**Kick-off: motor-driven linear axis, 300 mm stroke**

A firm that rents out small assembly and inspection cells wants an enclosed linear axis with a powered carriage. Its cells are rebuilt between hires by people in a hurry. Axes get dropped tools, swarf, wrong limit settings and rough handling. We expect to make 500 a year, at a middle price.

**Work**
- Stroke 300 mm at 500 mm/s, with 170 N continuous thrust.
- Payload 15 kg, centred on the carriage. The axis always lies flat, inside a guard.
- Returns to a position within 0.02 mm.
- 5,000 km of travel before overhaul.
- Survives running into either end at full load and speed, with the motor still pushing at its peak.
- Withstands 200 N on the motor's rear end and 50 N on any small part that stands out.

**Fit**
- At most 660 mm long, 85 mm wide and 75 mm high, everything included except loose leads. At most 4 kg.
- Machine plate: M4 screws in pairs 40 mm apart, every 100 mm, and two 4 mm pins 280 mm apart.
- Tooling: M4 on 50 x 40 mm, and 3 mm pins on 34 x 40 mm.
- The firm's cabinets drive one motor: 230 V, 100 W, 0.32 N m (0.95 peak), 3,000 rpm, with a 2,048-line encoder. It has a 40 mm square flange, 30 mm pilot, four M4 on a 46 mm circle and an 8 mm shaft, and is 100 mm long behind the flange's face.
- The cabinet needs 24 V signals for home and both ends of travel. A broken wire at either end must stop the axis.

**Surroundings and care**
- Dry workshop, IP20. Falling swarf and small screws must stay out of the mechanism.
- Cleaning and greasing must not disturb the tooling or the drive's alignment.

We have a general machine and sheet-metal shop, with assembly. Regular suppliers cover castings, mouldings, profiles, forgings, springs, gears, heat treatment, coatings and standard machine parts.

**Design reasoning**

## What the motor leaves us to choose

At 3,000 rpm the shaft makes 50 turns a second, so 500 mm/s needs 10 mm of travel per turn. At 85% efficiency, 170 N then takes 170 x 0.010 / (2π x 0.85) = 0.318 N m. The motor gives 0.32. Peak torque gives about 505 N, which is the design thrust.

An overrun carries ½ x 15.5 kg x 0.5² = 1.9 J, plus an estimated 0.5 J in the screw and rotor. The motor keeps pushing throughout.

## Fitting drive, guide and seal into 85 mm

| Choice | Taken | Alternative | Why it loses |
|---|---|---|---|
| Drive | ball screw, lead 10 | toothed belt on a 20 mm pulley | 170 N needs 1.7 N m at the pulley, so a gearbox and its backlash |
| Motor | in line, 592 mm overall | folded beside the body | 54 + 40 = 94 mm wide |
| Guide | one wide rail under the screw | two narrow rails beside the nut | 30 mm nut + two 17 mm blocks + two 3 mm walls + 22 mm of sensors is 92 mm |
| Seal | steel strip over a slot | bellows | folded to a fifth it still takes 75 mm; the far end has 20, so the body grows 55 mm, and the folds hold swarf |

The body is 54 mm wide. The table face stands 65 mm above the underside and the screw 33.5 mm.

## Keeping screw and rail parallel

The base is an aluminium extrusion with its channel, floor and inner walls milled in one set-up. The rail and the bearing housing's key are both pushed against the same shoulder of the channel. The end block's boss fits between the milled walls with 0.04 mm of play. Nothing needs shimming.

The guide is a 24 mm rail, 390 long, with a long block. The vertical load is 15.5 x 9.81 = 152 N against a 5.1 kN rating. A shoulder under the saddle bears on the block's reference side and squares the carriage to its travel. The nut has 0.2 mm of play in the saddle until its screws are tightened, so it finds the screw's line.

## Holding the screw

The screw is 12 mm in diameter with a preloaded nut. With a root of 9.8 mm and 404 mm between supports, held firmly at one end, its critical speed is 15.4 / 0.404² x 0.0098 / 4 x 5,120 m/s = 1,180 rad/s, or about 11,000 rpm, against 3,000.

At the motor end, two 8 x 22 x 7 angular-contact bearings take thrust both ways. A retainer clamps their outer rings. A spacer and an M8 x 1 lock nut clamp the inner ones. At 2.5 N m the nut gives about 2.5 / (0.2 x 0.008) = 1,560 N, three times the peak thrust.

The far bearing floats. Over 30 K, steel and aluminium differ by 404 x 11e-6 x 30 = 0.13 mm.

The double disc coupling carries 1.5 N m against 0.95. Motor and housing both locate in one 30 mm bore of the motor plate, which keeps their offset within 0.08 mm; the coupling accepts 0.12.

## Running into the ends

Two 8 mm polyurethane bumpers stand at each end with 12 mm of free length, 5 mm beyond the stroke. I estimate 4.4 mm of squeeze and 2.6 kN, to be tested. That leaves 2.6 mm between nut and retainer at the near end, and 1.6 mm between saddle and end block at the far end. The carriage cover comes closer still to the far strip clamp: 5 - 4.4 = 0.6 mm, and play in their screw holes can take 0.4 of that. So the cover's ends are 5 mm high where its sides are 6. At 6 mm they would hang 0.3 mm below the clamp's top; at 5 mm they pass 0.7 mm over it. The test must show less than 6 mm of squeeze, where the saddle would strike.

The far force acts 25 mm up. Tilting about the underside, with the lower pair sharing by height, each upper M3 of the end block takes 2,600 x 25 x 20.5 / (2 x (20.5² + 4.5²)) = 1.5 kN, about half the proof load of a class 8.8 screw.

## A strip that is lifted inside the carriage

The slot is 24 mm wide and the strip 32, so it overlaps 4 mm on each side, held down by magnetic tapes. Ramps lift it 4.5 mm over the table's bridge and pressers lay it down again. On their 35 mm radius, a 0.1 mm strip sees 193,000 x 0.1 / 70 = 276 MPa.

It has no tension spring. The fitter smooths it until it arches 0.5 to 1 mm over the ramps, then clamps the far end.

## Pieces and how they are made

At 500 a year an extrusion die pays for the long profiles. Moulds and castings do not pay for the small parts, so those are cut from stock.

| Piece | Material | Process | What it asks of the shape |
|---|---|---|---|
| Base, side covers | 6063-T6 | extrude, saw, machine, anodise | constant section; stock on the base's milled faces |
| Motor plate, bearing housing, end block, saddle, table | 6061-T6 | mill, anodise | related seats cut in one set-up |
| Retainer, spacer, lock nut | C45 | turn, blacken | spacer faces ground parallel |
| Ramps, pressers | acetal | mill | curve open from the side or below |
| Carriage cover, flag | 304 | laser, bend | open corners, bend radii |
| Strip clamps | 304 | laser | flat |
| Dust strip | hard 301 | cut from coil | edges rounded and polished |
| Sensor brackets | S235 | laser, bend, blacken | one crank |
| Bumpers | polyurethane | cut from cord | plain cylinder |

Bought parts are the motor, ball screw, rail and block, coupling, bearings, sensors, magnetic tape, grease nipple, plugs, cable ties and fasteners.

## Sensors and leads

Three slotted light sensors slide along a T-slot outside the body, and a flag on the carriage dips into them. No wire moves. The limit sensors conduct while lit, so a broken lead reads as an end of travel. They trip 1 mm beyond the stroke and stay dark to the end of the bumpers' squeeze.

A 50 N pull at a sensor's top bends its bracket at the slot screws: 50 x 43 / 20 mm³ = 108 MPa. The same force down on the flag gives 133 MPa. The bracket's S235 yields at 235 MPa, the flag's 304 at about 210.

## Building it and getting back in

1. Rail and block go into the base, and the sensors' square nuts into its T-slot, which the end plates close later. The saddle follows, then the screw with its nut left loose.
2. The housing, with its bearings fitted, slides onto the screw. The lock nut and the far support follow.
3. With the carriage at the motor end, a straight key passes through four holes in the housing and tightens the nut's screws.
4. Coupling, motor plate and motor go on. The coupling's clamps are closed through two side holes.
5. Side covers, table, ramps, strip, pressers, carriage cover and sensors finish it.

For service, two screws free the front cover, which slides out sideways from under the strip. A 0.3 mm land holds the near strip clamp clear of it. The nut's nipple and the block's far oil hole are then in reach.

## Check against the brief

| Target | Verdict |
|---|---|
| 300 mm, 500 mm/s | met, at exactly 3,000 rpm |
| 170 N continuous | missed: 171 N calculated, with nothing in hand for strip and seal drag, which takes more than that 1 N and is to be measured. Motor and speed fix the lead, so a question to the buyer: is 170 N less the drag enough, or may a shorter lead cost some of the 500 mm/s? The model below still has the 10 mm lead, and its release waits for the answer |
| 15 kg, centred | weight met, 152 N on a 5.1 kN guide; tilting under acceleration depends on the load's height, which isn't given, and is to be tested |
| 0.02 mm return | to be tested; one encoder count is 10 / 8,192 = 0.0012 mm |
| 5,000 km | not shown for the screw: at the continuous thrust (3,900/170)³ x 10⁶ turns x 10 mm is about 120,000 km, preload not counted. 5,000 km is 500 million turns, which allow a mean load of 3,900 / ∛500 = 490 N, preload included; the supplier must state the preload, and the life be worked out with it before release; rail guide, bearings, strip and acetal parts to be tested |
| End impact | to be tested, also at the near end, where the housing's screws and the motor plate take it; before that, the guide block's tilting moment and the coupling's torque during the stop must be calculated and compared with their ratings |
| 200 N on motor | plate joint met, with about 510 N on each upper plate screw, under a fifth of the proof load at class 8.8; the encoder's plastic cover to be tested |
| 50 N on small parts | flag met downward and bracket outward; other directions, the sensor's plastic body and the motor's lead outlets to be tested |
| 660 x 85 x 75 mm | met: 592 x 76.4 x 65 |
| 4 kg | about 3.6 kg calculated, without leads; weigh the first one |
| Machine, tooling and motor fit | met; tooling screws may enter the table 8 mm at most |
| Home and end signals, broken wire | met |
| IP20, falling swarf | IP20 by design; swarf, small screws and tools dropped on the strip to be tested |
| Cleaning and greasing | met: both covers come off with tooling and drive in place, and greasing needs only the front one; the rear cover comes off only after the sensors, which must then be reset |
| Middle price | not costed; parts and labour must be priced at 500 a year before release |

Weak spots I accept:
- The strip's tension depends on the fitter's hand.
- There is no outside grease port.
- The housing's screws are reached only from below, so bearing work means unbolting the axis.
- Without a brake, the axis must not be used upright.

design.py (build123d, millimetres) builds the pieces and their assembly, and ends with product, the parts list, where each made piece names the folder of its shop programs. Its other words: bodies: what moves as one, the first standing still; joins: how the copies of a body hold; joints: a tree, each at 0 in the pose drawn; stops: copies that meet at the end of a range; couples: gears, screws, belts and cables; cables: drawn only; order: each copy with the way it comes from, and how far; show: about six seconds of the product at work; bends: pressed aside as the other moves; in_place: wound, tied or threaded where it sits; carries: the load of its use; yearly: how many are made in a year; spec: the ratings, loads, sizes and flows of such a product; drives: what moves each axis; tools: tool points with their payload; unit: two parts of one bought reducer or screw. Part 1 of 2:

FILE: design.py
"""Strip-sealed ball-screw axis, size 50, stroke 300, with an in-line 100 W servo motor."""

import math

from build123d import *


# Body. x runs from the motor's flange to the far end.
BODY_W = 54
BODY_L = 492
TOP_Z = 55  # the face that the dust strip lies on
AXIS_Z = 33.5  # motor and screw
PLATE_T = 10  # motor plate and end plate
MOTOR_PLATE_H = 57
PLATE_CORNER = 1
PLATE_CLEAR = 0.3  # both plates end above the base's mounting face
EDGE, SMALL_EDGE = 0.5, 0.3  # edge breaks and lead-ins
HALF_W = BODY_W / 2
BASE_L = BODY_L - 2 * PLATE_T

# Travel
STROKE = 300
STROKE_START = 128  # middle of the carriage at the motor end
OVERTRAVEL = 5  # from each end of the stroke to the bumpers
CARRIAGE_X = 248
LEAD = 10

# Metric screws, by thread
PITCH = {2: 0.4, 3: 0.5, 4: 0.7, 8: 1}
CLEARANCE = {2: 2.4, 3: 3.4, 4: 4.5}
CLOSE_CLEARANCE = {3: 3.2}
COUNTERBORE = {2: 4.2, 3: 6, 4: 7.5}
COUNTERSINK = {2: 4.6, 3: 6.8}
DRILL_PAST = 2  # tapping drill beyond the thread
BLIND_THREAD = 8  # depth of the blind threads
DOWEL_D, DOWEL_L = 3, 8  # ISO 2338 m6, shut in between two blind H7 holes
SADDLE_DOWEL_DEPTH, TABLE_DOWEL_DEPTH = 3, 5.5
DOWEL_DRILL, DOWEL_DRILL_PAST = 2.8, 0.5  # before the reamer
DOWEL_SLOT_L = 3.6  # the table's far hole is a slot along x, 3 H7 wide: that dowel only squares the table

# Base profile
SEAM_Z = 27
FLOOR_Z = 9
WALL_Y = 20.7  # inner face of the walls, milled in one set-up with floor and channel
RAIL_Z = 6.5  # floor of the rail's channel
CHANNEL_PLAY = 0.1  # at its +y shoulder; the -y one is the datum that rail and housing key are pushed against
RELIEF_X, RELIEF_Y, RELIEF_Z, RELIEF_R = (78, 458), 22.2, 17.5, 8.5  # in the -y wall, for the saddle's shoulder
LIP_Y, LIP_T, LIP_H = 24.5, 1.2, 2  # backs the cover's skirt
T_SLOT_Z, T_SLOT_MOUTH, T_SLOT_LIP = 12, 3.4, 1.6
T_SLOT_W, T_SLOT_DEPTH = 5.9, 3  # takes DIN 562 M3 square nuts
END_SCREW_Y, END_SCREW_Z = 23, 20.5  # upper pair of the plates' screws
LOW_SCREW_Y, LOW_SCREW_Z = 17, 4.5  # lower pair; at the far end it stands under the upper one
NEAR_SCREWS, FAR_SCREWS = [[(side * y, z) for y, z in ((END_SCREW_Y, END_SCREW_Z), (low, LOW_SCREW_Z)) for side in (-1, 1)]
                           for low in (LOW_SCREW_Y, END_SCREW_Y)]
END_SCREW_SEAT = 6  # plate left under their heads
FOOT_PITCH, FOOT_SPAN, FOOT_PAIRS = 100, 40, 4  # M4 mounting holes in the underside
FOOT_THREAD, FOOT_DRILL_PAST = 6.5, 1.2  # blind: a screw that is too long bottoms in the floor
FOOT_DOWEL_D, FOOT_DOWEL_PITCH = 4, 280  # H7, on the rail's line and closed by it; they align the axis on its machine

# Side covers, magnetic tapes and dust strip
COVER_T = 2
COVER_PLAY = 0.3  # to the base; a cover rests on housing and end block, and comes off sideways from under the strip
COVER_L = BASE_L - 0.8
SHOULDER_Y, SHOULDER_DROP, SHOULDER_R, CROWN_R = 18, 3, 2, 10
ROOF_Z, ROOF_BEVEL = 52, 2.7  # underside of the cover's roof
COVER_SCREW_X, COVER_SCREW_Z = 6, 35  # from each end of the base
BAND_Z, BAND_T = 40, 3.4  # the wall is thicker up to here, for the screws
SLOT_W = 24
TAPE_Y, TAPE_W, TAPE_T = 14.4, 2.5, 1
TAPE_GROOVE_W, TAPE_GROOVE_DEPTH = 2.8, 1.2
STRIP_W = 32
STRIP_T = 0.1  # 276 MPa on the guides' radius, half of what its rounded and polished edges endure
STRIP_LIFT, STRIP_R, STRIP_SLOPE = 4.5, 35, 19  # its wave inside the carriage
STRIP_TAKE_UP = 1.5  # slots at the far end
STRIP_END_IN = 1  # its far end lies under the clamp over the whole take-up
LAND_L, LAND_H, LAND_SLOPE = 11.5, 0.3, 2  # on the housing: it holds the near clamp clear of the side covers
CLAMP_L, CLAMP_W, CLAMP_T, CLAMP_R = 10, 34, 1.5, 1
CLAMP_SCREW_SPAN = 16
CLAMP_X = (PLATE_T + 6, BODY_L - PLATE_T / 2)

# Servo motor, 40 mm frame
MOTOR_W, MOTOR_CORNER = 40, 2
MOTOR_L, MOTOR_FLANGE_T, MOTOR_BRACKET_T = 74, 5, 9
MOTOR_FLUTE_R, MOTOR_KEY_HOLE = 3.8, 5
MOTOR_PCD = 46  # four M4
PILOT_D, PILOT_L = 30, 2.5
MOTOR_SHAFT_D, MOTOR_SHAFT_L = 8, 25
ROTOR_D, ROTOR_L, AIR_GAP, MOTOR_COLLAR_D = 18, 38, 0.4, 10
STATOR_D, STATOR_SLOTS, STATOR_YOKE, STATOR_TIP, STATOR_SLOT_W = 36, 12, 2.2, 1, 3.2
END_TURN_L, MOTOR_ROOM_L = 6, 53
MOTOR_BEARING, MOTOR_BEARING_SPAN = (8, 22, 7), 57  # 608-2Z, and the room between the two
ENCODER_L, ENCODER_BEVEL, ENCODER_EDGE, ENCODER_BOSS_D, ENCODER_BOSS_L = 25, 7, 1.5, 28, 1
ENCODER_ROOM_D, CODE_DISC_D, CODE_DISC_T, CODE_DISC_X = 34, 26, 1, 10
BOARD_D, BOARD_T, BOARD_X, BOARD_POST_D, BOARD_POST_R = 33, 1.2, 15, 2.5, 15
READ_HEAD, LINE_DRIVER, BOARD_SOCKET = (7, 6, 7), (6, 10, 1.6), (4, 12, 4)  # length, width, height
OUTLET_L, OUTLET_W, OUTLET_H = 13, 9, 10
POWER_OUTLET = (-20, 7)  # x, and z above the axis
ENCODER_OUTLET = (-84, -4)
MOTOR_BOLT = MOTOR_PCD / 2 * math.cos(math.radians(45))

# Bearing housing; its x runs from the motor plate
HOUSING_L = 60
CORE_LOWER_W, CORE_STEP_Z, CORE_BEVEL = 41, 28, 1.5  # inside the base and the covers
CORE_W = BODY_W - 2 * BAND_T
KEY_W, KEY_H = 24, 2  # in the rail's channel
RIB_W = SLOT_W - 0.4
SPIGOT_D, SPIGOT_L = PILOT_D - 0.03, 4
COUPLING_ROOM_D, COUPLING_ROOM_L = 24, 41
WINDOW_X, WINDOW_L, WINDOW_W, WINDOW_R = 26, 28, 19.5, 5.5  # under the strip
ACCESS_D = 5  # a straight key's way: lengthwise to the ball nut's screws, from the front to the coupling's
SHOULDER_BORE = 18
FLOOR_SCREW_Y, FLOOR_SCREW_SINK = 16.5, 4.4  # M4 from below: they draw housing and end block down on the base's floor
FLOOR_THREAD, FLOOR_DRILL_PAST = 8.5, 1.2
HOUSING_SCREWS = [(x, side * FLOOR_SCREW_Y) for x in (18, 48) for side in (-1, 1)]

# Screw supports
FIXED_BEARING = (8, 22, 7)  # 708-2RZ sealed angular contact: bore, outside, width
FLOATING_BEARING = (6, 17, 6)  # 606-2Z deep groove
BEARING_BALLS, SHIELD_T, SHIELD_GAP = 8, 0.3, 0.2
RETAINER_D, RETAINER_FLATS, RETAINER_T, RETAINER_BORE = 37, 19.5, 4, 13
RETAINER_NOSE_D, RETAINER_NOSE_L, RETAINER_RELIEF = 21.95, 3, 0.5
RETAINER_SCREW_PITCH, RETAINER_SCREW_SPAN, RETAINER_THREAD = 26, 10.5, 9
RETAINER_GAP = 1  # under its flange: it still clamps a pair that is 0.5 under its width, with seat and nose 0.1 off
SEAT_DEPTH = 2 * FIXED_BEARING[2] + RETAINER_NOSE_L - RETAINER_GAP
SPACER_D, SPACER_BORE, SPACER_L = 11.5, 8.1, 4
LOCK_NUT_AF, LOCK_NUT_L = 14, 8  # M8 x 1
BOSS_L, BOSS_STEP_Z, BOSS_R = 12, 29.5, 5.5  # of the end block
BOSS_W = 2 * WALL_Y - 0.04  # its pilot: a close fit between the base's walls, standing on the floor
BOSS_SCREWS = [(-5, side * FLOOR_SCREW_Y) for side in (-1, 1)]  # from the base's far end
FLOATING_SEAT_DEPTH = 13
BUMPER_D, BUMPER_HOLE, BUMPER_L = 8, 7.5, 18  # 95 Shore A
BUMPER_FREE = 12  # a pair stops full load and speed (2.5 J), with the motor still pushing at peak, in 4.4 at 2.6 kN
BUMPER_ROOM_D = 10.5  # to bulge in, where the free length lies inside the end block
NEAR_BUMPER_Y = 16.5
FAR_BUMPER_Y, FAR_BUMPER_Z = 14, 25  # low, near the end block's screws

# Ball screw 12 x 10 with an end-deflector nut; its x runs from the shoulder at the fixed bearings
SCREW_D, SCREW_THREAD_L = 12, 404
BALL_CIRCLE_D, BALL_TRACK_R, BALL_TRACK_START = 12.4, 1.3, 6
JOURNAL_L, LOCK_THREAD_L = 27, 10.5
DRIVE_END_D, DRIVE_END_L = 6, 9.5
FAR_JOURNAL_D, FAR_JOURNAL_L = 6.008, 8.5  # 6 m5, tight in the 606 bearing
HOLD_SOCKET_AF, HOLD_SOCKET_DEPTH = 3, 4  # in the far end: a key holds the screw while its lock nut is turned
CIRCLIP_GROOVE_D, CIRCLIP_GROOVE_W, CIRCLIP_T = 5.7, 0.8, 0.7  # DIN 471, 6 x 0.7
CIRCLIP_B, CIRCLIP_LUG, CIRCLIP_LUG_W, CIRCLIP_GAP, CIRCLIP_HOLE = 1.3, 2.7, 2.4, 1.5, 1.2
NUT_D, NUT_L, NUT_WIPER_D = 24, 32, 16
NUT_BORE = 24.2  # the nut finds the screw's line before its flange is tightened
NUT_FLANGE_D, NUT_FLANGE_FLATS, NUT_FLANGE_T = 40, 30, 10
NUT_PCD, NUT_SCREW_ANGLE = 32, 30
NUT_SCREWS = [(sy * NUT_PCD / 2 * math.cos(math.radians(NUT_SCREW_ANGLE)), sz * NUT_PCD / 2 * math.sin(math.radians(NUT_SCREW_ANGLE)))
              for sy in (-1, 1) for sz in (-1, 1)]
NIPPLE_AF, NIPPLE_L, NIPPLE_THREAD_L = 4, 4, 3  # M3
NIPPLE_Y, NIPPLE_SPOT_D, GREASE_WAY_D = 18, 7, 1.5  # in the flange's rim, facing the front cover

# Brass-tipped set screw M3 x 4 of the lock nut
SET_SCREW_D, SET_SCREW_L, SET_SCREW_KEY, SET_SCREW_SOCKET = 3, 4, 1.5, 1.2
SET_TIP_D, SET_TIP_OUT, SET_TIP_IN = 1.4, 0.7, 0.8

# Double disc coupling, 1.5 N m; it takes 0.12 of offset, and the motor's pilots leave 0.08 at most
COUPLING_D, COUPLING_L, COUPLING_HUB_L, COUPLING_RING_L = 19, 25.5, 9.2, 2.7
COUPLING_DISC_T, COUPLING_DISC_SPAN, COUPLING_POST_D, COUPLING_POST_R = 0.4, 4.9, 3.5, 6.8
COUPLING_SLIT, COUPLING_SCREW_X, COUPLING_SCREW_Y, COUPLING_SCREW_SEAT = 1, 3.2, 6.5, 2.5

# Wide miniature rail, size 12, with a long block
RAIL_X, RAIL_L, RAIL_W, RAIL_H = 274, 390, 24, 8.5
RAIL_TRACK_Z, RAIL_TRACK_R = 6, 1.2
RAIL_PITCH, RAIL_HOLES, RAIL_SINK_D, RAIL_SINK = 40, 10, 8, 4.5
GUIDE_H, BLOCK_GAP, BLOCK_W, BLOCK_L, BLOCK_STEEL_L = 14, 3.4, 40, 60.4, 45.6
BLOCK_SCREW_SPAN, BLOCK_THREAD = 28, 3.6
OIL_HOLE_D, OIL_HOLE_L, OIL_HOLE_Z = 1.2, 4, 11.2  # in each end seal; a needle reaches the far one with the front cover off

# Saddle and table; the table's z runs from the top of the saddle
SADDLE_L, SADDLE_W, SADDLE_H, SADDLE_CORNER = 62, 39, 30, 1
SQUARING_L, SQUARING_T, SQUARING_H = 44, 1.5, 2.5  # shoulder that bears on the guide block's ground reference side
BLOCK_SCREW_SEAT = 5  # their heads lie beside the ball nut, below its axis, in counterbores that open into its bore
SADDLE_SLOT_W, SADDLE_SLOT_H = 10, 2.5  # opens the bore downward: the saddle stands on two feet
SADDLE_Z = RAIL_Z + GUIDE_H
TABLE_Z = SADDLE_Z + SADDLE_H
NECK_L, NECK_W, NECK_H = 34, 22, 5
NECK_SCREWS = [(sx * 10, sy * 6.5) for sx in (-1, 1) for sy in (-1, 1)]
NECK_SCREW_SINK, DOWEL_X = 4, 14
TABLE_L, TABLE_W, TABLE_GAP_W, TABLE_GAP_R = 84, 50, 33, 3.5
BRIDGE_H, BAR_H, BAR_L = 8.5, 11, 66
PAD_H, PAD_L, PAD_W, PAD_R = 14.5, 22, 7, 2
PAD_PITCH, PAD_SPAN = 42, 40
TOOL_SCREW_PITCH, TOOL_DOWEL_PITCH = 50, 34  # M4, for 8 of screw at most, and blind 3 H7, for the user's tooling
RAMP_L, RAMP_SCREW_X, RAMP_SCREW_SPAN, RAMP_SCREW_SEAT = 14, 7, 12, 3
PRESSER_L, PRESSER_LIP_W, PRESSER_PLAY = 9.2, 32.4, 0.6  # the magnets close that last gap
PRESSER_SCREW_X, PRESSER_SCREW_SPAN = 4.6, 42

# Carriage cover and flag
HOOD_L, HOOD_H, HOOD_T, HOOD_R = 88, 6, 0.8, 0.8
HOOD_END_H = 5  # its ends pass over the far strip clamp when the bumpers are squeezed
HOOD_PLAY = 0.3  # round each pad
FLAG_W, FLAG_TIP_Z = 10, 48
FLAG_T, FLAG_R = 2, 2
FLAG_FOOT_L, FLAG_FOOT_W, FLAG_FOOT_R, FLAG_SCREW_SPAN = 18, 10, 1, 9  # between the pads
FLAG_SCREWS = [(side * FLAG_SCREW_SPAN / 2, PAD_SPAN / 2) for side in (-1, 1)]  # they hold the cover too
HOOD_SCREWS = [(0, -PAD_SPAN / 2), *FLAG_SCREWS]
HOOD_Z = TABLE_Z + BAR_H

# Sensors and their brackets
SENSOR_X = (STROKE_START - 6, STROKE_START + 21, STROKE_START + STROKE + 6)  # near limit, home, far limit
SENSOR_Z = 39.5  # its screws
SENSOR_L, SENSOR_EAR_T, SENSOR_EAR_H, SENSOR_SCREW_SPAN, SENSOR_HOLE = 26, 3, 7, 19, 3.2
SENSOR_T, SENSOR_W, SENSOR_UP, SENSOR_DOWN = 7, 13.4, 15.5, 6.5
SENSOR_SLOT_W, SENSOR_SLOT_DEPTH, SENSOR_BOOT_D, SENSOR_BOOT_L = 5, 9, 5, 3
BRACKET_T, BRACKET_R, BRACKET_OFFSET, BRACKET_ANGLE = 2.5, 2.5, 6.5, 30
BRACKET_BELOW, BRACKET_STEP, BRACKET_ABOVE, BRACKET_SCREW_SPAN = 8, 8, 32, 14  # from the T-slot
SQUARE_NUT_W, SQUARE_NUT_T = 5.5, 1.8  # DIN 562 M3
HEX_NUT_AF, HEX_NUT_T = 5.5, 2.4  # ISO 4032 M3
SENSOR_Y = HALF_W + BRACKET_OFFSET + BRACKET_T
BEAM_Y = SENSOR_Y + SENSOR_W / 2

# Leads and plugs
MOTOR_LEAD_D, SENSOR_LEAD_D = 6, 3
POWER_PLUG, ENCODER_PLUG, SENSOR_PLUG = (24, 10, 10), (24, 14, 14), (16, 12, 5)  # length, width, height
HANK_WAYS = (-1, 1, -1)  # the side of each sensor that its lead is wound on
HANK_NEAR, HANK_FAR, HANK_R, HANK_Z, HANK_Y, HANK_TURNS, HANK_PLUG = 25, 33, 10.5, 31, 43, 3, 80
HANK_STEP = SENSOR_LEAD_D + 0.2
COIL_X, COIL_Y, COIL_R = -168, 5, 36
COIL_HEIGHTS = (17, 10, 10, 6.5, 3, 3, 3)  # of the leads, every quarter turn
COIL_STEP = MOTOR_LEAD_D + 0.5
TIE_W, TIE_T, TIE_HEAD = 2.5, 1, 4

# Places that follow from the sizes above
HOUSING_END = PLATE_T + HOUSING_L
RETAINER_X = HOUSING_END + RETAINER_GAP
SHOULDER_X = RETAINER_X - RETAINER_NOSE_L
BEARING_X = HOUSING_END - SEAT_DEPTH
LOCK_NUT_X = BEARING_X - SPACER_L - LOCK_NUT_L
COUPLING_X = SHOULDER_X - JOURNAL_L - COUPLING_L  # it stops on the end of the lock nut's thread
COUPLING_SCREWS = (COUPLING_SCREW_X, COUPLING_L - COUPLING_SCREW_X)
FAR_SHOULDER_X = SHOULDER_X + SCREW_THREAD_L
END_X = BODY_L - PLATE_T
NEAR_STOP_X = STROKE_START - OVERTRAVEL - SADDLE_L / 2 - NUT_FLANGE_T
FAR_STOP_X = STROKE_START + STROKE + OVERTRAVEL + SADDLE_L / 2
NEAR_BUMPER_DEPTH = BUMPER_L - (NEAR_STOP_X - HOUSING_END)
FAR_BUMPER_DEPTH = BUMPER_L - (END_X - BOSS_L - FAR_STOP_X)
BUMPER_ROOM_DEPTH = BUMPER_FREE - (END_X - BOSS_L - FAR_STOP_X)
RAIL_SCREW_X = [RAIL_X + RAIL_PITCH * (k - (RAIL_HOLES - 1) / 2) for k in range(RAIL_HOLES)]
FOOT_HOLES = [(BASE_L / 2 + FOOT_PITCH * (k - (FOOT_PAIRS - 1) / 2), side * FOOT_SPAN / 2) for k in range(FOOT_PAIRS) for side in (-1, 1)]
FLOOR_SCREWS = HOUSING_SCREWS + [(BASE_L + x, y) for x, y in BOSS_SCREWS]
FOOT_DOWELS = [(BASE_L / 2 + end * FOOT_DOWEL_PITCH / 2, 0) for end in (-1, 1)]
CLAMP_Z = (TOP_Z + LAND_H, TOP_Z)  # the faces that the strip is clamped on
SLOPE = math.radians(STRIP_SLOPE)
STRIP_ENDS = (CLAMP_X[0] - CLAMP_L / 2 - CARRIAGE_X, CLAMP_X[1] + CLAMP_L / 2 - STRIP_END_IN - CARRIAGE_X)

LOW = (Align.CENTER, Align.CENTER, Align.MIN)
HIGH = (Align.CENTER, Align.CENTER, Align.MAX)
FROM_X0 = (Align.MIN, Align.CENTER, Align.MIN)


def grid(length, width):
    """The four corners of a hole pattern."""
    return [(sx * length / 2, sy * width / 2) for sx in (-1, 1) for sy in (-1, 1)]


def mirrored(half):
    """A whole outline from its right half."""
    return half + [(-a, b) for a, b in reversed(half)]


def facing(way, at):
    """A place on a face whose outward normal is that way."""
    turn = {"+X": (0, 90, 0), "-X": (0, -90, 0), "+Y": (-90, 0, 0), "-Y": (90, 0, 0), "+Z": (0, 0, 0), "-Z": (180, 0, 0)}[way]
    return Location(at, turn)


def tapped_hole(thread, depth=BLIND_THREAD, past=DRILL_PAST):
    """The room of a blind thread and its tapping drill, from z = 0 down."""
    with BuildPart(mode=Mode.PRIVATE) as hole:
        Cylinder(thread / 2, depth, align=HIGH)
        Cylinder((thread - PITCH[thread]) / 2, depth + past, align=HIGH)
    return hole.part


def seat(diameter, depth, lead_in=EDGE):
    """The room of a bore with its lead-in, from z = 0 down."""
    with BuildPart(mode=Mode.PRIVATE) as bore:
        Cylinder(diameter / 2, depth, align=HIGH)
        Cone(diameter / 2, diameter / 2 + lead_in, lead_in, align=HIGH)
    return bore.part


def dowel_hole(depth):
    """The room of a blind reamed hole and its drill, from z = 0 down."""
    with BuildPart(mode=Mode.PRIVATE) as hole:
        add(seat(DOWEL_D, depth, SMALL_EDGE))
        Cylinder(DOWEL_DRILL / 2, depth + DOWEL_DRILL_PAST, align=HIGH)
    return hole.part


def dowel_slot(depth):
    """The room of a blind dowel slot along x, with its lead-in and its drill, from z = 0 down."""
    with BuildPart(mode=Mode.PRIVATE) as slot:
        with BuildSketch():
            SlotOverall(DOWEL_SLOT_L, DOWEL_D)
        extrude(amount=-depth)
        with BuildSketch():
            SlotOverall(DOWEL_SLOT_L + 2 * SMALL_EDGE, DOWEL_D + 2 * SMALL_EDGE)
        extrude(amount=-SMALL_EDGE, taper=45)
        Cylinder(DOWEL_DRILL / 2, depth + DOWEL_DRILL_PAST, align=HIGH)
    return slot.part


# ---------------------------------------------------------------- Frame

def base_outline(stock=0):
    """The base's section (y, z); stock is what the extrusion has on the faces that are milled."""
    lip_in, lip_out = LIP_Y - LIP_T / 2, LIP_Y + LIP_T / 2
    side = [(HALF_W - PLATE_CORNER - stock, -stock), (HALF_W, PLATE_CORNER)]
    top = [(HALF_W, SEAM_Z - EDGE), (HALF_W - EDGE, SEAM_Z), (lip_out, SEAM_Z), (lip_out, SEAM_Z + LIP_H),
           (lip_in, SEAM_Z + LIP_H), (lip_in, SEAM_Z), (WALL_Y + EDGE, SEAM_Z), (WALL_Y - stock, SEAM_Z - EDGE - stock),
           (WALL_Y - stock, FLOOR_Z + stock)]
    datum, free = stock - RAIL_W / 2, RAIL_W / 2 + CHANNEL_PLAY - stock
    channel = [(free, FLOOR_Z + stock), (free, RAIL_Z + stock), (datum, RAIL_Z + stock), (datum, FLOOR_Z + stock)]
    lip, back = HALF_W - T_SLOT_LIP, HALF_W - T_SLOT_LIP - T_SLOT_DEPTH
    half_slot = [(HALF_W, T_SLOT_MOUTH / 2), (lip, T_SLOT_MOUTH / 2), (lip, T_SLOT_W / 2), (back, T_SLOT_W / 2)]
    t_slot = [(y, T_SLOT_Z - z) for y, z in half_slot] + [(y, T_SLOT_Z + z) for y, z in reversed(half_slot)]
    return side + t_slot + top + channel + [(-y, z) for y, z in reversed(side + top)]


def make_base():
    with BuildPart() as base:
        with BuildSketch(Plane.YZ):
            Polygon(*base_outline(), align=None)
        extrude(amount=BASE_L)
        with BuildSketch(Plane.XY.offset(RELIEF_Z)):
            with Locations((RELIEF_X[0], -RELIEF_Y)):
                RectangleRounded(RELIEF_X[1] - RELIEF_X[0], RELIEF_Y, RELIEF_R, align=(Align.MIN, Align.MIN))
        extrude(amount=SEAM_Z - RELIEF_Z, mode=Mode.SUBTRACT)
        with Locations(*[(x - PLATE_T, 0, 0) for x in RAIL_SCREW_X]):
            Cylinder(4 / 2, RAIL_Z, align=LOW, mode=Mode.SUBTRACT)
        with Locations(*[facing("-Z", (x, y, 0)) for x, y in FLOOR_SCREWS]):
            CounterBoreHole(CLEARANCE[4] / 2, COUNTERBORE[4] / 2, FLOOR_SCREW_SINK, FLOOR_Z)
        with Locations(*[facing("-Z", (x, y, 0)) for x, y in FOOT_HOLES]):
            add(tapped_hole(4, FOOT_THREAD, FOOT_DRILL_PAST), mode=Mode.SUBTRACT)
        with Locations(*[facing("-Z", (x, y, 0)) for x, y in FOOT_DOWELS]):
            add(seat(FOOT_DOWEL_D, RAIL_Z, SMALL_EDGE), mode=Mode.SUBTRACT)
        with Locations(*[facing(way, (x, y, z)) for way, x, screws in (("-X", 0, NEAR_SCREWS), ("+X", BASE_L, FAR_SCREWS)) for y, z in screws]):
            add(tapped_hole(3), mode=Mode.SUBTRACT)
    return base.part


def side_cover_section():
    """The side cover's section (y, z), as it stands on the +y side."""
    inner, band, skirt = HALF_W - COVER_T, HALF_W - BAND_T, LIP_Y + LIP_T / 2 + COVER_PLAY
    foot, rebate = SEAM_Z + COVER_PLAY, SEAM_Z + LIP_H + 2 * COVER_PLAY
    tape_in, tape_out, tape_z = TAPE_Y - TAPE_GROOVE_W / 2, TAPE_Y + TAPE_GROOVE_W / 2, TOP_Z - TAPE_GROOVE_DEPTH
    with BuildSketch(mode=Mode.PRIVATE) as section:
        Polygon((HALF_W - SMALL_EDGE, foot), (HALF_W, foot + SMALL_EDGE), (HALF_W, TOP_Z - SHOULDER_DROP), (SHOULDER_Y, TOP_Z),
                (tape_out, TOP_Z), (tape_out, tape_z), (tape_in, tape_z), (tape_in, TOP_Z),
                (SLOT_W / 2 + EDGE, TOP_Z), (SLOT_W / 2, TOP_Z - EDGE), (SLOT_W / 2, ROOF_Z + EDGE), (SLOT_W / 2 + EDGE, ROOF_Z),  # lead-ins
                (inner - ROOF_BEVEL, ROOF_Z), (inner, ROOF_Z - ROOF_BEVEL),
                (inner, BAND_Z + inner - band), (band, BAND_Z), (band, rebate), (skirt, rebate), (skirt, foot), align=None)
        fillet(section.vertices().sort_by_distance((HALF_W, TOP_Z - SHOULDER_DROP, 0))[0], SHOULDER_R)
        fillet(section.vertices().sort_by_distance((SHOULDER_Y, TOP_Z, 0))[0], CROWN_R)
    return section.sketch


def make_side_cover():
    with BuildPart() as cover:
        with BuildSketch(Plane.YZ):
            add(side_cover_section())
        extrude(amount=COVER_L / 2, both=True)
        with Locations(*[facing("+Y", (end * (BASE_L / 2 - COVER_SCREW_X), HALF_W, COVER_SCREW_Z)) for end in (-1, 1)]):
            CounterSinkHole(CLEARANCE[3] / 2, COUNTERSINK[3] / 2, counter_sink_angle=90)
    return cover.part


def plate_outline(height):
    """The outline (y, z) of the motor plate and of the end plate."""
    return mirrored([(HALF_W - PLATE_CORNER, PLATE_CLEAR), (HALF_W, PLATE_CLEAR + PLATE_CORNER),
                     (HALF_W, height - PLATE_CORNER), (HALF_W - PLATE_CORNER, height)])


def make_motor_plate():
    with BuildPart() as plate:
        with BuildSketch(Plane.YZ):
            Polygon(*plate_outline(MOTOR_PLATE_H), align=None)
        extrude(amount=PLATE_T)
        chamfer(plate.faces().sort_by(Axis.X)[0].edges() + plate.faces().sort_by(Axis.X)[-1].edges(), EDGE)
        with Locations(facing("-X", (0, 0, AXIS_Z)), facing("+X", (PLATE_T, 0, AXIS_Z))):  # 30 H7 for the motor's pilot
            add(seat(PILOT_D, PLATE_T), mode=Mode.SUBTRACT)
        with Locations(facing("-X", (0, 0, AXIS_Z))):
            with PolarLocations(MOTOR_PCD / 2, 4, 45):
                Hole(4 / 2)
        with Locations(*[facing("-X", (0, y, z)) for y, z in NEAR_SCREWS]):
            CounterBoreHole(CLEARANCE[3] / 2, COUNTERBORE[3] / 2, PLATE_T - END_SCREW_SEAT)
    return plate.part


CORE_SHOULDER = [(CORE_W / 2, ROOF_Z - CORE_BEVEL), (CORE_W / 2 - CORE_BEVEL, ROOF_Z)]  # under the cover's roof


def make_bearing_housing():
    with BuildPart() as housing:
        with BuildSketch(Plane.YZ):
            Polygon(*mirrored([(KEY_W / 2 - EDGE, FLOOR_Z - KEY_H), (KEY_W / 2, FLOOR_Z - KEY_H + EDGE), (KEY_W / 2, FLOOR_Z),
                               (CORE_LOWER_W / 2 - EDGE, FLOOR_Z), (CORE_LOWER_W / 2, FLOOR_Z + EDGE),
                               (CORE_LOWER_W / 2, CORE_STEP_Z), (CORE_W / 2, CORE_STEP_Z), *CORE_SHOULDER,
                               (RIB_W / 2, ROOF_Z), (RIB_W / 2, TOP_Z)]), align=None)
        extrude(amount=HOUSING_L)
        with Locations((0, 0, TOP_Z)):
            Box(LAND_L, RIB_W, LAND_H, align=FROM_X0)
        with Locations(facing("-X", (0, 0, AXIS_Z))):  # centres the motor plate
            Cylinder(SPIGOT_D / 2, SPIGOT_L, align=LOW)
        chamfer(housing.faces().sort_by(Axis.X)[0].edges(), EDGE)
        with Locations(facing("-X", (-SPIGOT_L, 0, AXIS_Z))):
            add(seat(COUPLING_ROOM_D, SPIGOT_L + COUPLING_ROOM_L), mode=Mode.SUBTRACT)
        with Locations(facing("+X", (HOUSING_L, 0, AXIS_Z))):
            add(seat(FIXED_BEARING[1], SEAT_DEPTH), mode=Mode.SUBTRACT)  # 22 H7 for two 708 bearings
            Hole(SHOULDER_BORE / 2)
            with Locations(*grid(RETAINER_SCREW_PITCH, RETAINER_SCREW_SPAN)):
                add(tapped_hole(3, RETAINER_THREAD), mode=Mode.SUBTRACT)
            with Locations((0, -NEAR_BUMPER_Y), (0, NEAR_BUMPER_Y)):
                add(seat(BUMPER_HOLE, NEAR_BUMPER_DEPTH), mode=Mode.SUBTRACT)
        with Locations(*[facing("+X", (HOUSING_L, y, AXIS_Z + z)) for y, z in NUT_SCREWS]):  # motor plate and motor close them
            Hole(ACCESS_D / 2)
        with Locations(*[facing("-Y", (COUPLING_X + x - PLATE_T, -CORE_W / 2, AXIS_Z + COUPLING_SCREW_Y)) for x in COUPLING_SCREWS]):
            Hole(ACCESS_D / 2, CORE_W / 2)
        with BuildSketch(Plane.XY.offset(TOP_Z)):  # window to the lock nut's set screw and the coupling
            with Locations((WINDOW_X, 0)):
                RectangleRounded(WINDOW_L, WINDOW_W, WINDOW_R)
        extrude(amount=AXIS_Z - TOP_Z, mode=Mode.SUBTRACT)
        with Locations(*[facing("-Z", (x, y, FLOOR_Z)) for x, y in HOUSING_SCREWS]):
            add(tapped_hole(4, FLOOR_THREAD, FLOOR_DRILL_PAST), mode=Mode.SUBTRACT)
        with Locations(*[(CLAMP_X[0] - PLATE_T, side * CLAMP_SCREW_SPAN / 2, CLAMP_Z[0]) for side in (-1, 1)],
                       facing("+Y", (COVER_SCREW_X, CORE_W / 2, COVER_SCREW_Z)), facing("-Y", (COVER_SCREW_X, -CORE_W / 2, COVER_SCREW_Z))):
            add(tapped_hole(3), mode=Mode.SUBTRACT)
    return housing.part


def boss_outline():
    """The outline (y, z) of the end block's boss."""
    return mirrored([(BOSS_W / 2 - PLATE_CORNER, FLOOR_Z), (BOSS_W / 2, FLOOR_Z + PLATE_CORNER),
                     (BOSS_W / 2, BOSS_STEP_Z), (CORE_W / 2, BOSS_STEP_Z + (CORE_W - BOSS_W) / 2), *CORE_SHOULDER])


def make_end_block():
    with BuildPart() as block:
        with BuildSketch(Plane.YZ):
            Polygon(*plate_outline(TOP_Z), align=None)
        extrude(amount=PLATE_T)
        chamfer(block.faces().sort_by(Axis.X)[-1].edges(), EDGE)
        with BuildSketch(Plane.YZ) as boss:
            Polygon(*boss_outline(), align=None)
            fillet([boss.vertices().sort_by_distance((side * BOSS_W / 2, BOSS_STEP_Z, 0))[0] for side in (-1, 1)], BOSS_R)
        extrude(amount=-BOSS_L)
        chamfer(block.faces().sort_by(Axis.X)[0].edges(), EDGE)
        with Locations(facing("-X", (-BOSS_L, 0, AXIS_Z))):  # 17 H7; the 606 bearing floats in it
            add(seat(FLOATING_BEARING[1], FLOATING_SEAT_DEPTH), mode=Mode.SUBTRACT)
        with Locations(*[facing("-X", (-BOSS_L, side * FAR_BUMPER_Y, FAR_BUMPER_Z)) for side in (-1, 1)]):
            Hole(BUMPER_ROOM_D / 2, BUMPER_ROOM_DEPTH)
            with Locations((0, 0, -BUMPER_ROOM_DEPTH)):
                add(seat(BUMPER_HOLE, FAR_BUMPER_DEPTH - BUMPER_ROOM_DEPTH), mode=Mode.SUBTRACT)
        with Locations(*[facing("-Z", (x, y, FLOOR_Z)) for x, y in BOSS_SCREWS]):
            add(tapped_hole(4, FLOOR_THREAD, FLOOR_DRILL_PAST), mode=Mode.SUBTRACT)
        with Locations(*[facing("+X", (PLATE_T, y, z)) for y, z in FAR_SCREWS]):
            CounterBoreHole(CLEARANCE[3] / 2, COUNTERBORE[3] / 2, PLATE_T - END_SCREW_SEAT, PLATE_T)
        with Locations(*[(CLAMP_X[1] - END_X, side * CLAMP_SCREW_SPAN / 2, CLAMP_Z[1]) for side in (-1, 1)],
                       facing("+Y", (-COVER_SCREW_X, CORE_W / 2, COVER_SCREW_Z)), facing("-Y", (-COVER_SCREW_X, -CORE_W / 2, COVER_SCREW_Z))):
            add(tapped_hole(3), mode=Mode.SUBTRACT)
    return block.part


def make_bumper():
    with BuildPart() as bumper:
        Cylinder(BUMPER_D / 2, BUMPER_L, align=LOW)
    return bumper.part


# ---------------------------------------------------------------- Screw supports

def make_bearing_retainer():
    with BuildPart() as retainer:
        Cylinder(RETAINER_D / 2, RETAINER_T, align=LOW)
        Cylinder(RETAINER_NOSE_D / 2, RETAINER_NOSE_L, align=HIGH)  # bears on the outer ring
        faces = retainer.faces().sort_by(Axis.Z)
        chamfer(faces[0].edges() + faces[-1].edges(), EDGE)
        Box(RETAINER_D, RETAINER_FLATS, 2 * RETAINER_T, mode=Mode.INTERSECT)  # flats clear the bumpers, and the heads of the nut's screws
        Hole(RETAINER_BORE / 2)
        with Locations((0, 0, -RETAINER_NOSE_L)):  # clear of the inner ring and the cage
            Cylinder(SHOULDER_BORE / 2, RETAINER_RELIEF, align=LOW, mode=Mode.SUBTRACT)
        with Locations(*[(x, y, RETAINER_T) for x, y in grid(RETAINER_SCREW_PITCH, RETAINER_SCREW_SPAN)]):
            CounterSinkHole(CLEARANCE[3] / 2, COUNTERSINK[3] / 2, counter_sink_angle=90)
    return retainer.part


def make_spacer():
    with BuildPart() as spacer:
        Cylinder(SPACER_D / 2, SPACER_L, align=LOW)
        Hole(SPACER_BORE / 2)
        chamfer(spacer.edges().filter_by(GeomType.CIRCLE), SMALL_EDGE)
    return spacer.part


def make_lock_nut():
    with BuildPart() as nut:
        with BuildSketch():
            RegularPolygon(LOCK_NUT_AF / 2, 6, major_radius=False)
            Circle(FIXED_BEARING[0] / 2, mode=Mode.SUBTRACT)  # M8 x 1
        extrude(amount=LOCK_NUT_L)
        with Locations(facing("+Y", (0, LOCK_NUT_AF / 2, LOCK_NUT_L / 2))):
            Hole(SET_SCREW_D / 2, LOCK_NUT_AF / 2)
    return nut.part


# ---------------------------------------------------------------- Carriage

def saddle_outline():
    """The saddle from above (x, y); it widens on the -y side, over its shoulder."""
    end, side = SADDLE_L / 2, SADDLE_W / 2
    return mirrored([(SQUARING_L / 2, -BLOCK_W / 2 - SQUARING_T), (end, SADDLE_CORNER - side), (end, side - SADDLE_CORNER), (end - SADDLE_CORNER, side)])


def make_saddle():
    axis = AXIS_Z - SADDLE_Z
    with BuildPart() as saddle:
        with BuildSketch():
            Polygon(*saddle_outline(), align=None)
        extrude(amount=SADDLE_H)
        with Locations((0, -BLOCK_W / 2, 0)):
            Box(SQUARING_L, SQUARING_T, SQUARING_H, align=(Align.CENTER, Align.MAX, Align.MAX))
        chamfer(saddle.edges().group_by(Axis.Z)[0].sort_by(Axis.Y)[-1], SMALL_EDGE)
        Box(SADDLE_L, SADDLE_SLOT_W, SADDLE_SLOT_H, align=LOW, mode=Mode.SUBTRACT)
        with Locations(facing("-X", (-SADDLE_L / 2, 0, axis))):
            add(seat(NUT_BORE, SADDLE_L, SMALL_EDGE), mode=Mode.SUBTRACT)
        with Locations(*[facing("-X", (-SADDLE_L / 2, y, axis + z)) for y, z in NUT_SCREWS]):
            add(tapped_hole(4), mode=Mode.SUBTRACT)
        with Locations((0, 0, SADDLE_H)):
            with Locations(*grid(BLOCK_SCREW_SPAN, BLOCK_SCREW_SPAN)):
                CounterBoreHole(CLEARANCE[3] / 2, COUNTERBORE[3] / 2, SADDLE_H - BLOCK_SCREW_SEAT)
            with Locations(*NECK_SCREWS):
                Hole(4 / 2, SADDLE_H - axis)
            with Locations(*grid(NECK_L + 2 * RAMP_SCREW_X, RAMP_SCREW_SPAN)):
                Hole(3 / 2, SADDLE_H - axis)
            with Locations((-DOWEL_X, 0), (DOWEL_X, 0)):
                add(dowel_hole(SADDLE_DOWEL_DEPTH), mode=Mode.SUBTRACT)
    return saddle.part


def make_table():
    with BuildPart() as table:
        Box(NECK_L, NECK_W, NECK_H, align=LOW)  # passes through the slot
        with BuildSketch(Plane.XY.offset(NECK_H)):  # bridge and side bars
            Rectangle(TABLE_L, TABLE_W)
            with GridLocations(NECK_L + TABLE_L, 1, 2, 1):
                RectangleRounded(TABLE_L, TABLE_GAP_W, TABLE_GAP_R, mode=Mode.SUBTRACT)
        extrude(amount=BRIDGE_H - NECK_H)
        with BuildSketch(Plane.XY.offset(BRIDGE_H)):  # the strip runs between the bars
            Rectangle(BAR_L, TABLE_W)
            Rectangle(BAR_L, TABLE_GAP_W, mode=Mode.SUBTRACT)
        extrude(amount=BAR_H - BRIDGE_H)
        with BuildSketch(Plane.XY.offset(BAR_H)):
            with Locations(*grid(PAD_PITCH, PAD_SPAN)):
                RectangleRounded(PAD_L, PAD_W, PAD_R)
        extrude(amount=PAD_H - BAR_H)
        with Locations((0, 0, PAD_H)):
            with Locations(*grid(TOOL_SCREW_PITCH, PAD_SPAN)):
                Hole(4 / 2)
            with Locations(*grid(TOOL_DOWEL_PITCH, PAD_SPAN)):
                add(dowel_hole(TABLE_DOWEL_DEPTH), mode=Mode.SUBTRACT)
            with Locations(*HOOD_SCREWS, *grid(BAR_L + 2 * PRESSER_SCREW_X, PRESSER_SCREW_SPAN)):
                Hole(2 / 2)
        with Locations(*[(x, y, BRIDGE_H) for x, y in NECK_SCREWS]):
            CounterBoreHole(CLEARANCE[4] / 2, COUNTERBORE[4] / 2, NECK_SCREW_SINK)
        with Locations(facing("-Z", (-DOWEL_X, 0, 0))):
            add(dowel_hole(TABLE_DOWEL_DEPTH), mode=Mode.SUBTRACT)
        with Locations(facing("-Z", (DOWEL_X, 0, 0))):
            add(dowel_slot(TABLE_DOWEL_DEPTH), mode=Mode.SUBTRACT)
    return table.part


def descent(start, lift, slope, up):
    """The strip comes down by lift: where its crest bend and its foot bend begin and end (x, z), at a height above its underside."""
    sin, cos = math.sin(math.radians(slope)), math.cos(math.radians(slope))
    both, crest, foot = 2 * STRIP_R + STRIP_T, STRIP_R + up, STRIP_R + STRIP_T - up
    end = start + both * sin + (lift - both * (1 - cos)) * cos / sin
    return [(start, lift + up), (start + crest * sin, lift - STRIP_R + crest * cos), (end - foot * sin, STRIP_R + STRIP_T - foot * cos), (end, up)]


def wave(up):
    """Its descent from the middle of the carriage."""
    return descent(NECK_L / 2, STRIP_LIFT, STRIP_SLOPE, up)


def land_step(up):
    """Its descent from the near clamp's land."""
    return descent(PLATE_T + LAND_L - CARRIAGE_X, LAND_H, LAND_SLOPE, up)


def ramp_outline():
    """The ramp's side (x, z): heel, crest, end of the crest's arc, tip, toe."""
    crest, slope = [(x - NECK_L / 2, z + TOP_Z - TABLE_Z) for x, z in wave(0)[:2]]
    return [(0, 0), crest, slope, (RAMP_L, slope[1] - (RAMP_L - slope[0]) * math.tan(SLOPE)), (RAMP_L, 0)]


def make_strip_ramp():
    heel, crest, slope, tip, toe = ramp_outline()
    with BuildPart() as ramp:
        with BuildSketch(Plane.XZ):
            with BuildLine():
                RadiusArc(crest, slope, STRIP_R)
                Polyline(slope, tip, toe, heel, crest)
            make_face()
        extrude(amount=NECK_W / 2, both=True)
        with Locations(*[(RAMP_SCREW_X, side * RAMP_SCREW_SPAN / 2, crest[1]) for side in (-1, 1)]):
            CounterBoreHole(CLEARANCE[3] / 2, COUNTERBORE[3] / 2, crest[1] - RAMP_SCREW_SEAT)
    return ramp.part


PRESSER_EAR_T = BAR_H - BRIDGE_H
PRESSER_SOLE = TOP_Z + STRIP_T + PRESSER_PLAY - TABLE_Z - BRIDGE_H  # below the ears
PRESSER_ARC_X = wave(0)[-1][0] - BAR_L / 2  # where its sole starts to curve up


def make_strip_presser():
    nose = (0, PRESSER_SOLE + STRIP_R - math.sqrt(STRIP_R**2 - PRESSER_ARC_X**2))
    with BuildPart() as presser:
        Box(PRESSER_L, TABLE_W, PRESSER_EAR_T, align=FROM_X0)
        with BuildSketch(Plane.XZ):
            with BuildLine():
                RadiusArc((PRESSER_ARC_X, PRESSER_SOLE), nose, STRIP_R)
                Polyline(nose, (0, 0), (PRESSER_L, 0), (PRESSER_L, PRESSER_SOLE), (PRESSER_ARC_X, PRESSER_SOLE))
            make_face()
        extrude(amount=PRESSER_LIP_W / 2, both=True)
        with Locations(*[(PRESSER_SCREW_X, side * PRESSER_SCREW_SPAN / 2, PRESSER_EAR_T) for side in (-1, 1)]):
            CounterSinkHole(CLEARANCE[2] / 2, COUNTERSINK[2] / 2, counter_sink_angle=90)
    return presser.part


def hood_section(width, height):
    """A channel of the carriage cover's sheet, open downward; y = 0 is the underside of its top."""
    with BuildSketch(mode=Mode.PRIVATE) as section:
        with Locations((0, HOOD_T - height)):
            RectangleRounded(width, 2 * height, HOOD_R + HOOD_T)
            RectangleRounded(width - 2 * HOOD_T, 2 * (height - HOOD_T), HOOD_R, mode=Mode.SUBTRACT)
            Rectangle(width, height, align=(Align.CENTER, Align.MAX), mode=Mode.SUBTRACT)
    return section.sketch


def make_carriage_cover():
    bend = HOOD_R + HOOD_T
    with BuildPart() as hood:
        with BuildSketch(Plane.YZ):
            add(hood_section(BODY_W, HOOD_H))
        extrude(amount=HOOD_L / 2 - bend, both=True)
        with BuildSketch(Plane.XZ):
            add(hood_section(HOOD_L, HOOD_END_H))
        extrude(amount=HALF_W - bend, both=True)
        with BuildSketch():
            with Locations(*grid(PAD_PITCH, PAD_SPAN)):
                RectangleRounded(PAD_L + 2 * HOOD_PLAY, PAD_W + 2 * HOOD_PLAY, PAD_R + HOOD_PLAY)
            with Locations(*HOOD_SCREWS):
                Circle(CLEARANCE[2] / 2)
        extrude(amount=HOOD_T, mode=Mode.SUBTRACT)
    return hood.part


FLAG_DROP = HOOD_Z + HOOD_T - FLAG_TIP_Z


def make_sensor_flag():
    inner, outer = BEAM_Y - FLAG_T / 2, BEAM_Y + FLAG_T / 2
    with BuildPart() as flag:
        with BuildSketch(Plane.YZ) as side:
            Polygon((PAD_SPAN / 2, 0), (inner, 0), (inner, -FLAG_DROP), (outer, -FLAG_DROP), (outer, FLAG_T), (PAD_SPAN / 2, FLAG_T), align=None)
            fillet(side.vertices().sort_by_distance((outer, FLAG_T, 0))[0], FLAG_R + FLAG_T)
            fillet(side.vertices().sort_by_distance((inner, 0, 0))[0], FLAG_R)
        extrude(amount=FLAG_W / 2, both=True)
        with BuildSketch():
            with Locations((0, PAD_SPAN / 2)):
                RectangleRounded(FLAG_FOOT_L, FLAG_FOOT_W, FLAG_FOOT_R)
        extrude(amount=FLAG_T)
        with Locations(*[(x, y, FLAG_T) for x, y in FLAG_SCREWS]):
            CounterSinkHole(CLEARANCE[2] / 2, COUNTERSINK[2] / 2, counter_sink_angle=90)
    return flag.part


# ---------------------------------------------------------------- Dust strip and sensor bracket

def make_dust_strip():
    """Flat when free; drawn with the wave that ramps and pressers spring into it."""
    near, far = STRIP_ENDS
    with BuildPart() as strip:
        with BuildSketch(Plane.XZ):
            with BuildLine():
                for up in (0, STRIP_T):
                    step, rise, fall = land_step(up), [(-x, z) for x, z in wave(up)], wave(up)
                    for way, (a, b, c, d) in ((1, step), (-1, rise), (1, fall)):
                        RadiusArc(a, b, way * (STRIP_R + up))
                        Line(b, c)
                        RadiusArc(c, d, -way * (STRIP_R + STRIP_T - up))
                    for a, b in (((near, LAND_H + up), step[0]), (step[-1], rise[-1]), (rise[0], fall[0]), (fall[-1], (far, up))):
                        Line(a, b)
                Line((near, LAND_H), (near, LAND_H + STRIP_T))
                Line((far, 0), (far, STRIP_T))
            make_face()
        extrude(amount=STRIP_W / 2, both=True)
        with BuildSketch():
            with Locations(*[(CLAMP_X[0] - CARRIAGE_X, side * CLAMP_SCREW_SPAN / 2) for side in (-1, 1)]):
                Circle(CLEARANCE[3] / 2)
            with Locations(*[(CLAMP_X[1] - CARRIAGE_X, side * CLAMP_SCREW_SPAN / 2) for side in (-1, 1)]):
                SlotCenterToCenter(STRIP_TAKE_UP, CLEARANCE[3])
        extrude(amount=STRIP_LIFT, both=True, mode=Mode.SUBTRACT)
    return strip.part


def make_strip_clamp():
    with BuildPart() as clamp:
        with BuildSketch():
            RectangleRounded(CLAMP_L, CLAMP_W, CLAMP_R)
            with GridLocations(1, CLAMP_SCREW_SPAN, 1, 2):
                Circle(CLEARANCE[3] / 2, mode=Mode.SUBTRACT)
        extrude(amount=CLAMP_T)
    return clamp.part


def make_sensor_bracket():
    """y = 0 lies on the base's side, z = 0 on the middle of the T-slot."""
    t, out, low = BRACKET_T, BRACKET_OFFSET, BRACKET_STEP
    high, skew = low + out / math.tan(math.radians(BRACKET_ANGLE)), t * math.tan(math.radians(BRACKET_ANGLE / 2))
    with BuildPart() as bracket:
        with BuildSketch(Plane.YZ) as side:
            Polygon((0, -BRACKET_BELOW), (t, -BRACKET_BELOW), (t, low), (out + t, high), (out + t, BRACKET_ABOVE),
                    (out, BRACKET_ABOVE), (out, high + skew), (0, low + skew), align=None)
            for corner, radius in (((0, low + skew), BRACKET_R + t), ((out + t, high), BRACKET_R + t), ((t, low), BRACKET_R), ((out, high + skew), BRACKET_R)):
                fillet(side.vertices().sort_by_distance((*corner, 0))[0], radius)
        extrude(amount=SENSOR_L / 2, both=True)
        with Locations(*[facing("+Y", (side * BRACKET_SCREW_SPAN / 2, t, 0)) for side in (-1, 1)]):
            Hole(CLEARANCE[3] / 2)
        with Locations(*[facing("+Y", (side * SENSOR_SCREW_SPAN / 2, out + t, SENSOR_Z - T_SLOT_Z)) for side in (-1, 1)]):
            Hole(CLOSE_CLEARANCE[3] / 2)
    return bracket.part

# ---------------------------------------------------------------- Bought: servo motor

def make_motor_case():
    """The flange's face is at x = 0, the axis on x."""
    with BuildPart() as case:
        with BuildSketch(Plane.YZ):
            RectangleRounded(MOTOR_W, MOTOR_W, MOTOR_CORNER)
        extrude(amount=-MOTOR_L)
        with BuildSketch(Plane.YZ.offset(-MOTOR_FLANGE_T)):  # a flute down each corner, for the screw heads
            with Locations(*grid(2 * (MOTOR_BOLT + MOTOR_FLUTE_R), 2 * (MOTOR_BOLT + MOTOR_FLUTE_R))):
                RectangleRounded(4 * MOTOR_FLUTE_R, 4 * MOTOR_FLUTE_R, MOTOR_FLUTE_R)
        extrude(amount=MOTOR_FLANGE_T + MOTOR_BRACKET_T - MOTOR_L, mode=Mode.SUBTRACT)
        for x in (-MOTOR_FLANGE_T, MOTOR_BRACKET_T - MOTOR_L):  # seams of flange, stator and rear bracket
            with BuildSketch(Plane.YZ.offset(x)):
                Rectangle(MOTOR_W + 2, MOTOR_W + 2)
                RectangleRounded(MOTOR_W - 0.6, MOTOR_W - 0.6, MOTOR_CORNER, mode=Mode.SUBTRACT)
            extrude(amount=0.2, both=True, mode=Mode.SUBTRACT)
        with Locations(facing("+X", (0, 0, 0))):
            Cylinder(PILOT_D / 2 - 0.01, PILOT_L, align=LOW)
        chamfer(case.faces().sort_by(Axis.X)[-1].edges(), EDGE)
        with Locations(facing("-X", (-MOTOR_L, 0, 0))):
            Hole(MOTOR_SHAFT_D / 2 + 0.2)
            with PolarLocations(MOTOR_PCD / 2, 4, 45):  # screw holes, and the key's way to them
                CounterBoreHole(CLEARANCE[4] / 2, MOTOR_KEY_HOLE / 2, MOTOR_BRACKET_T)
        with Locations(facing("+X", (-MOTOR_L / 2, 0, 0))):
            Cylinder(STATOR_D / 2, MOTOR_ROOM_L, mode=Mode.SUBTRACT)
            Cylinder(MOTOR_BEARING[1] / 2, MOTOR_BEARING_SPAN + 2 * MOTOR_BEARING[2], mode=Mode.SUBTRACT)
            Cylinder(SHOULDER_BORE / 2, MOTOR_BEARING_SPAN + 2 * (MOTOR_BEARING[2] + RETAINER_RELIEF), mode=Mode.SUBTRACT)  # clear of the inner rings
    return case.part


def stator_slots():
    inner, outer = ROTOR_D / 2 + AIR_GAP + STATOR_TIP, STATOR_D / 2 - STATOR_YOKE
    with BuildSketch(mode=Mode.PRIVATE) as slots:
        with PolarLocations((inner + outer) / 2, STATOR_SLOTS):
            SlotOverall(outer - inner, STATOR_SLOT_W)
    return slots.sketch


def make_motor_stator():
    with BuildPart() as stator:
        with BuildSketch(Plane.YZ):
            Circle(STATOR_D / 2)
            Circle(ROTOR_D / 2 + AIR_GAP, mode=Mode.SUBTRACT)
            add(stator_slots(), mode=Mode.SUBTRACT)
        extrude(amount=ROTOR_L / 2, both=True)
    return stator.part


def make_motor_winding():
    with BuildPart() as winding:
        with BuildSketch(Plane.YZ):
            add(stator_slots())
        extrude(amount=ROTOR_L / 2, both=True)
        with BuildSketch():  # the end turns
            with Locations(*[(end * (ROTOR_L + END_TURN_L) / 2, (ROTOR_D + STATOR_D) / 4) for end in (-1, 1)]):
                RectangleRounded(END_TURN_L, (STATOR_D - ROTOR_D) / 2 - 2 * STATOR_TIP, EDGE)
        revolve(axis=Axis.X)
    return winding.part


def make_motor_shaft():
    with BuildPart() as shaft:
        with Locations(facing("+X", (MOTOR_SHAFT_L, 0, 0))):
            Cylinder(MOTOR_SHAFT_D / 2, MOTOR_SHAFT_L + MOTOR_L + CODE_DISC_X, align=HIGH)
        chamfer(shaft.faces().sort_by(Axis.X)[-1].edges(), EDGE)
        with Locations(facing("+X", (-MOTOR_L / 2, 0, 0))):
            Cylinder(ROTOR_D / 2, ROTOR_L)
            Cylinder(MOTOR_COLLAR_D / 2, MOTOR_BEARING_SPAN)
        with Locations(facing("+X", (-MOTOR_L - CODE_DISC_X, 0, 0))):
            Cylinder(CODE_DISC_D / 2, CODE_DISC_T, align=HIGH)
    return shaft.part


def make_encoder_board():
    """Stands on three posts on the motor's rear face, at z = 0; its read head forks over the code disc."""
    with BuildPart() as board:
        with PolarLocations(BOARD_POST_R, 3):
            Cylinder(BOARD_POST_D / 2, BOARD_X, align=LOW)
        with Locations((0, 0, BOARD_X)):
            Cylinder(BOARD_D / 2, BOARD_T, align=LOW)
        with Locations((-CODE_DISC_D / 2 + 1, 0, BOARD_X)):
            Box(*READ_HEAD, align=HIGH)
        with Locations((0, 0, CODE_DISC_X + CODE_DISC_T / 2)):
            Cylinder(CODE_DISC_D / 2 + AIR_GAP, CODE_DISC_T + 2 * AIR_GAP, mode=Mode.SUBTRACT)
        with Locations((0, -BOARD_D / 8, BOARD_X + BOARD_T)):
            Box(*LINE_DRIVER, align=LOW)
        with Locations(Location((0, BOARD_D / 3, BOARD_X + BOARD_T), (0, 0, 90))):
            Box(*BOARD_SOCKET, align=LOW)
    return board.part


def make_encoder_cover():
    with BuildPart() as cover:
        with BuildSketch(Plane.YZ) as outline:
            Rectangle(MOTOR_W, MOTOR_W)
            chamfer(outline.vertices(), ENCODER_BEVEL)
        extrude(amount=-ENCODER_L)
        fillet(cover.faces().sort_by(Axis.X)[0].edges(), ENCODER_EDGE)
        with Locations(facing("-X", (-ENCODER_L, 0, 0))):
            Cylinder(ENCODER_BOSS_D / 2, ENCODER_BOSS_L, align=LOW)
        with Locations(facing("+X", (0, 0, 0))):
            Hole(ENCODER_ROOM_D / 2, ENCODER_L - 2)
            with PolarLocations(MOTOR_PCD / 2, 4, 45):
                Hole(MOTOR_KEY_HOLE / 2)
    return cover.part


def make_lead_outlet():
    """Lies on the motor's side at y = 0; its lead leaves toward -x."""
    with BuildPart() as outlet:
        Box(OUTLET_L, OUTLET_W, OUTLET_H, align=(Align.CENTER, Align.MIN, Align.CENTER))
        fillet(outlet.edges().group_by(Axis.Y)[-1].sort_by(Axis.X)[1:], 3)
        with Locations(facing("-X", (-OUTLET_L / 2, OUTLET_W / 2, 0))):
            Hole(MOTOR_LEAD_D / 2, 3)
    return outlet.part


# ---------------------------------------------------------------- Bought: screw, guide, bearings, coupling

def ball_track():
    """One right-hand turn of the screw's groove."""
    with BuildPart(mode=Mode.PRIVATE) as track:
        with BuildLine():
            Helix(LEAD, LEAD, BALL_CIRCLE_D / 2)
        with BuildSketch(Plane.XZ):
            with Locations((BALL_CIRCLE_D / 2, 0)):
                Circle(BALL_TRACK_R)
        sweep(is_frenet=True)
    return track.part.rotate(Axis.Z, 90)


def make_ball_screw():
    """Along z, from the shoulder at the fixed bearings."""
    with BuildPart() as screw:
        Cylinder(SCREW_D / 2, SCREW_THREAD_L, align=LOW)
        chamfer(screw.faces().sort_by(Axis.Z)[0].edges(), EDGE)
        chamfer(screw.faces().sort_by(Axis.Z)[-1].edges(), 1.5)
        Cylinder(FIXED_BEARING[0] / 2, JOURNAL_L, align=HIGH)
        chamfer(screw.faces().sort_by(Axis.Z)[0].edges(), EDGE)
        Cylinder(DRIVE_END_D / 2, JOURNAL_L + DRIVE_END_L, align=HIGH)
        with Locations((0, 0, SCREW_THREAD_L)):
            Cylinder(FAR_JOURNAL_D / 2, FAR_JOURNAL_L, align=LOW)
        faces = screw.faces().sort_by(Axis.Z)
        chamfer(faces[0].edges() + faces[-1].edges(), EDGE)
        for z, bottom, width in ((SCREW_THREAD_L + FLOATING_BEARING[2], CIRCLIP_GROOVE_D, CIRCLIP_GROOVE_W),
                                 (LOCK_THREAD_L - JOURNAL_L, FIXED_BEARING[0] - 1.4 * PITCH[8], 1.5 * PITCH[8])):  # circlip groove, thread relief
            with BuildSketch(Plane.XY.offset(z)):
                Circle(SCREW_D / 2)
                Circle(bottom / 2, mode=Mode.SUBTRACT)
            extrude(amount=width, mode=Mode.SUBTRACT)
        with BuildSketch(Plane.XY.offset(SCREW_THREAD_L + FAR_JOURNAL_L)):
            RegularPolygon(HOLD_SOCKET_AF / 2, 6, major_radius=False)
        extrude(amount=-HOLD_SOCKET_DEPTH, mode=Mode.SUBTRACT)
        with Locations(*[(0, 0, BALL_TRACK_START + k * LEAD) for k in range(int(SCREW_THREAD_L - BALL_TRACK_START) // LEAD)]):
            add(ball_track(), mode=Mode.SUBTRACT)
    return screw.part
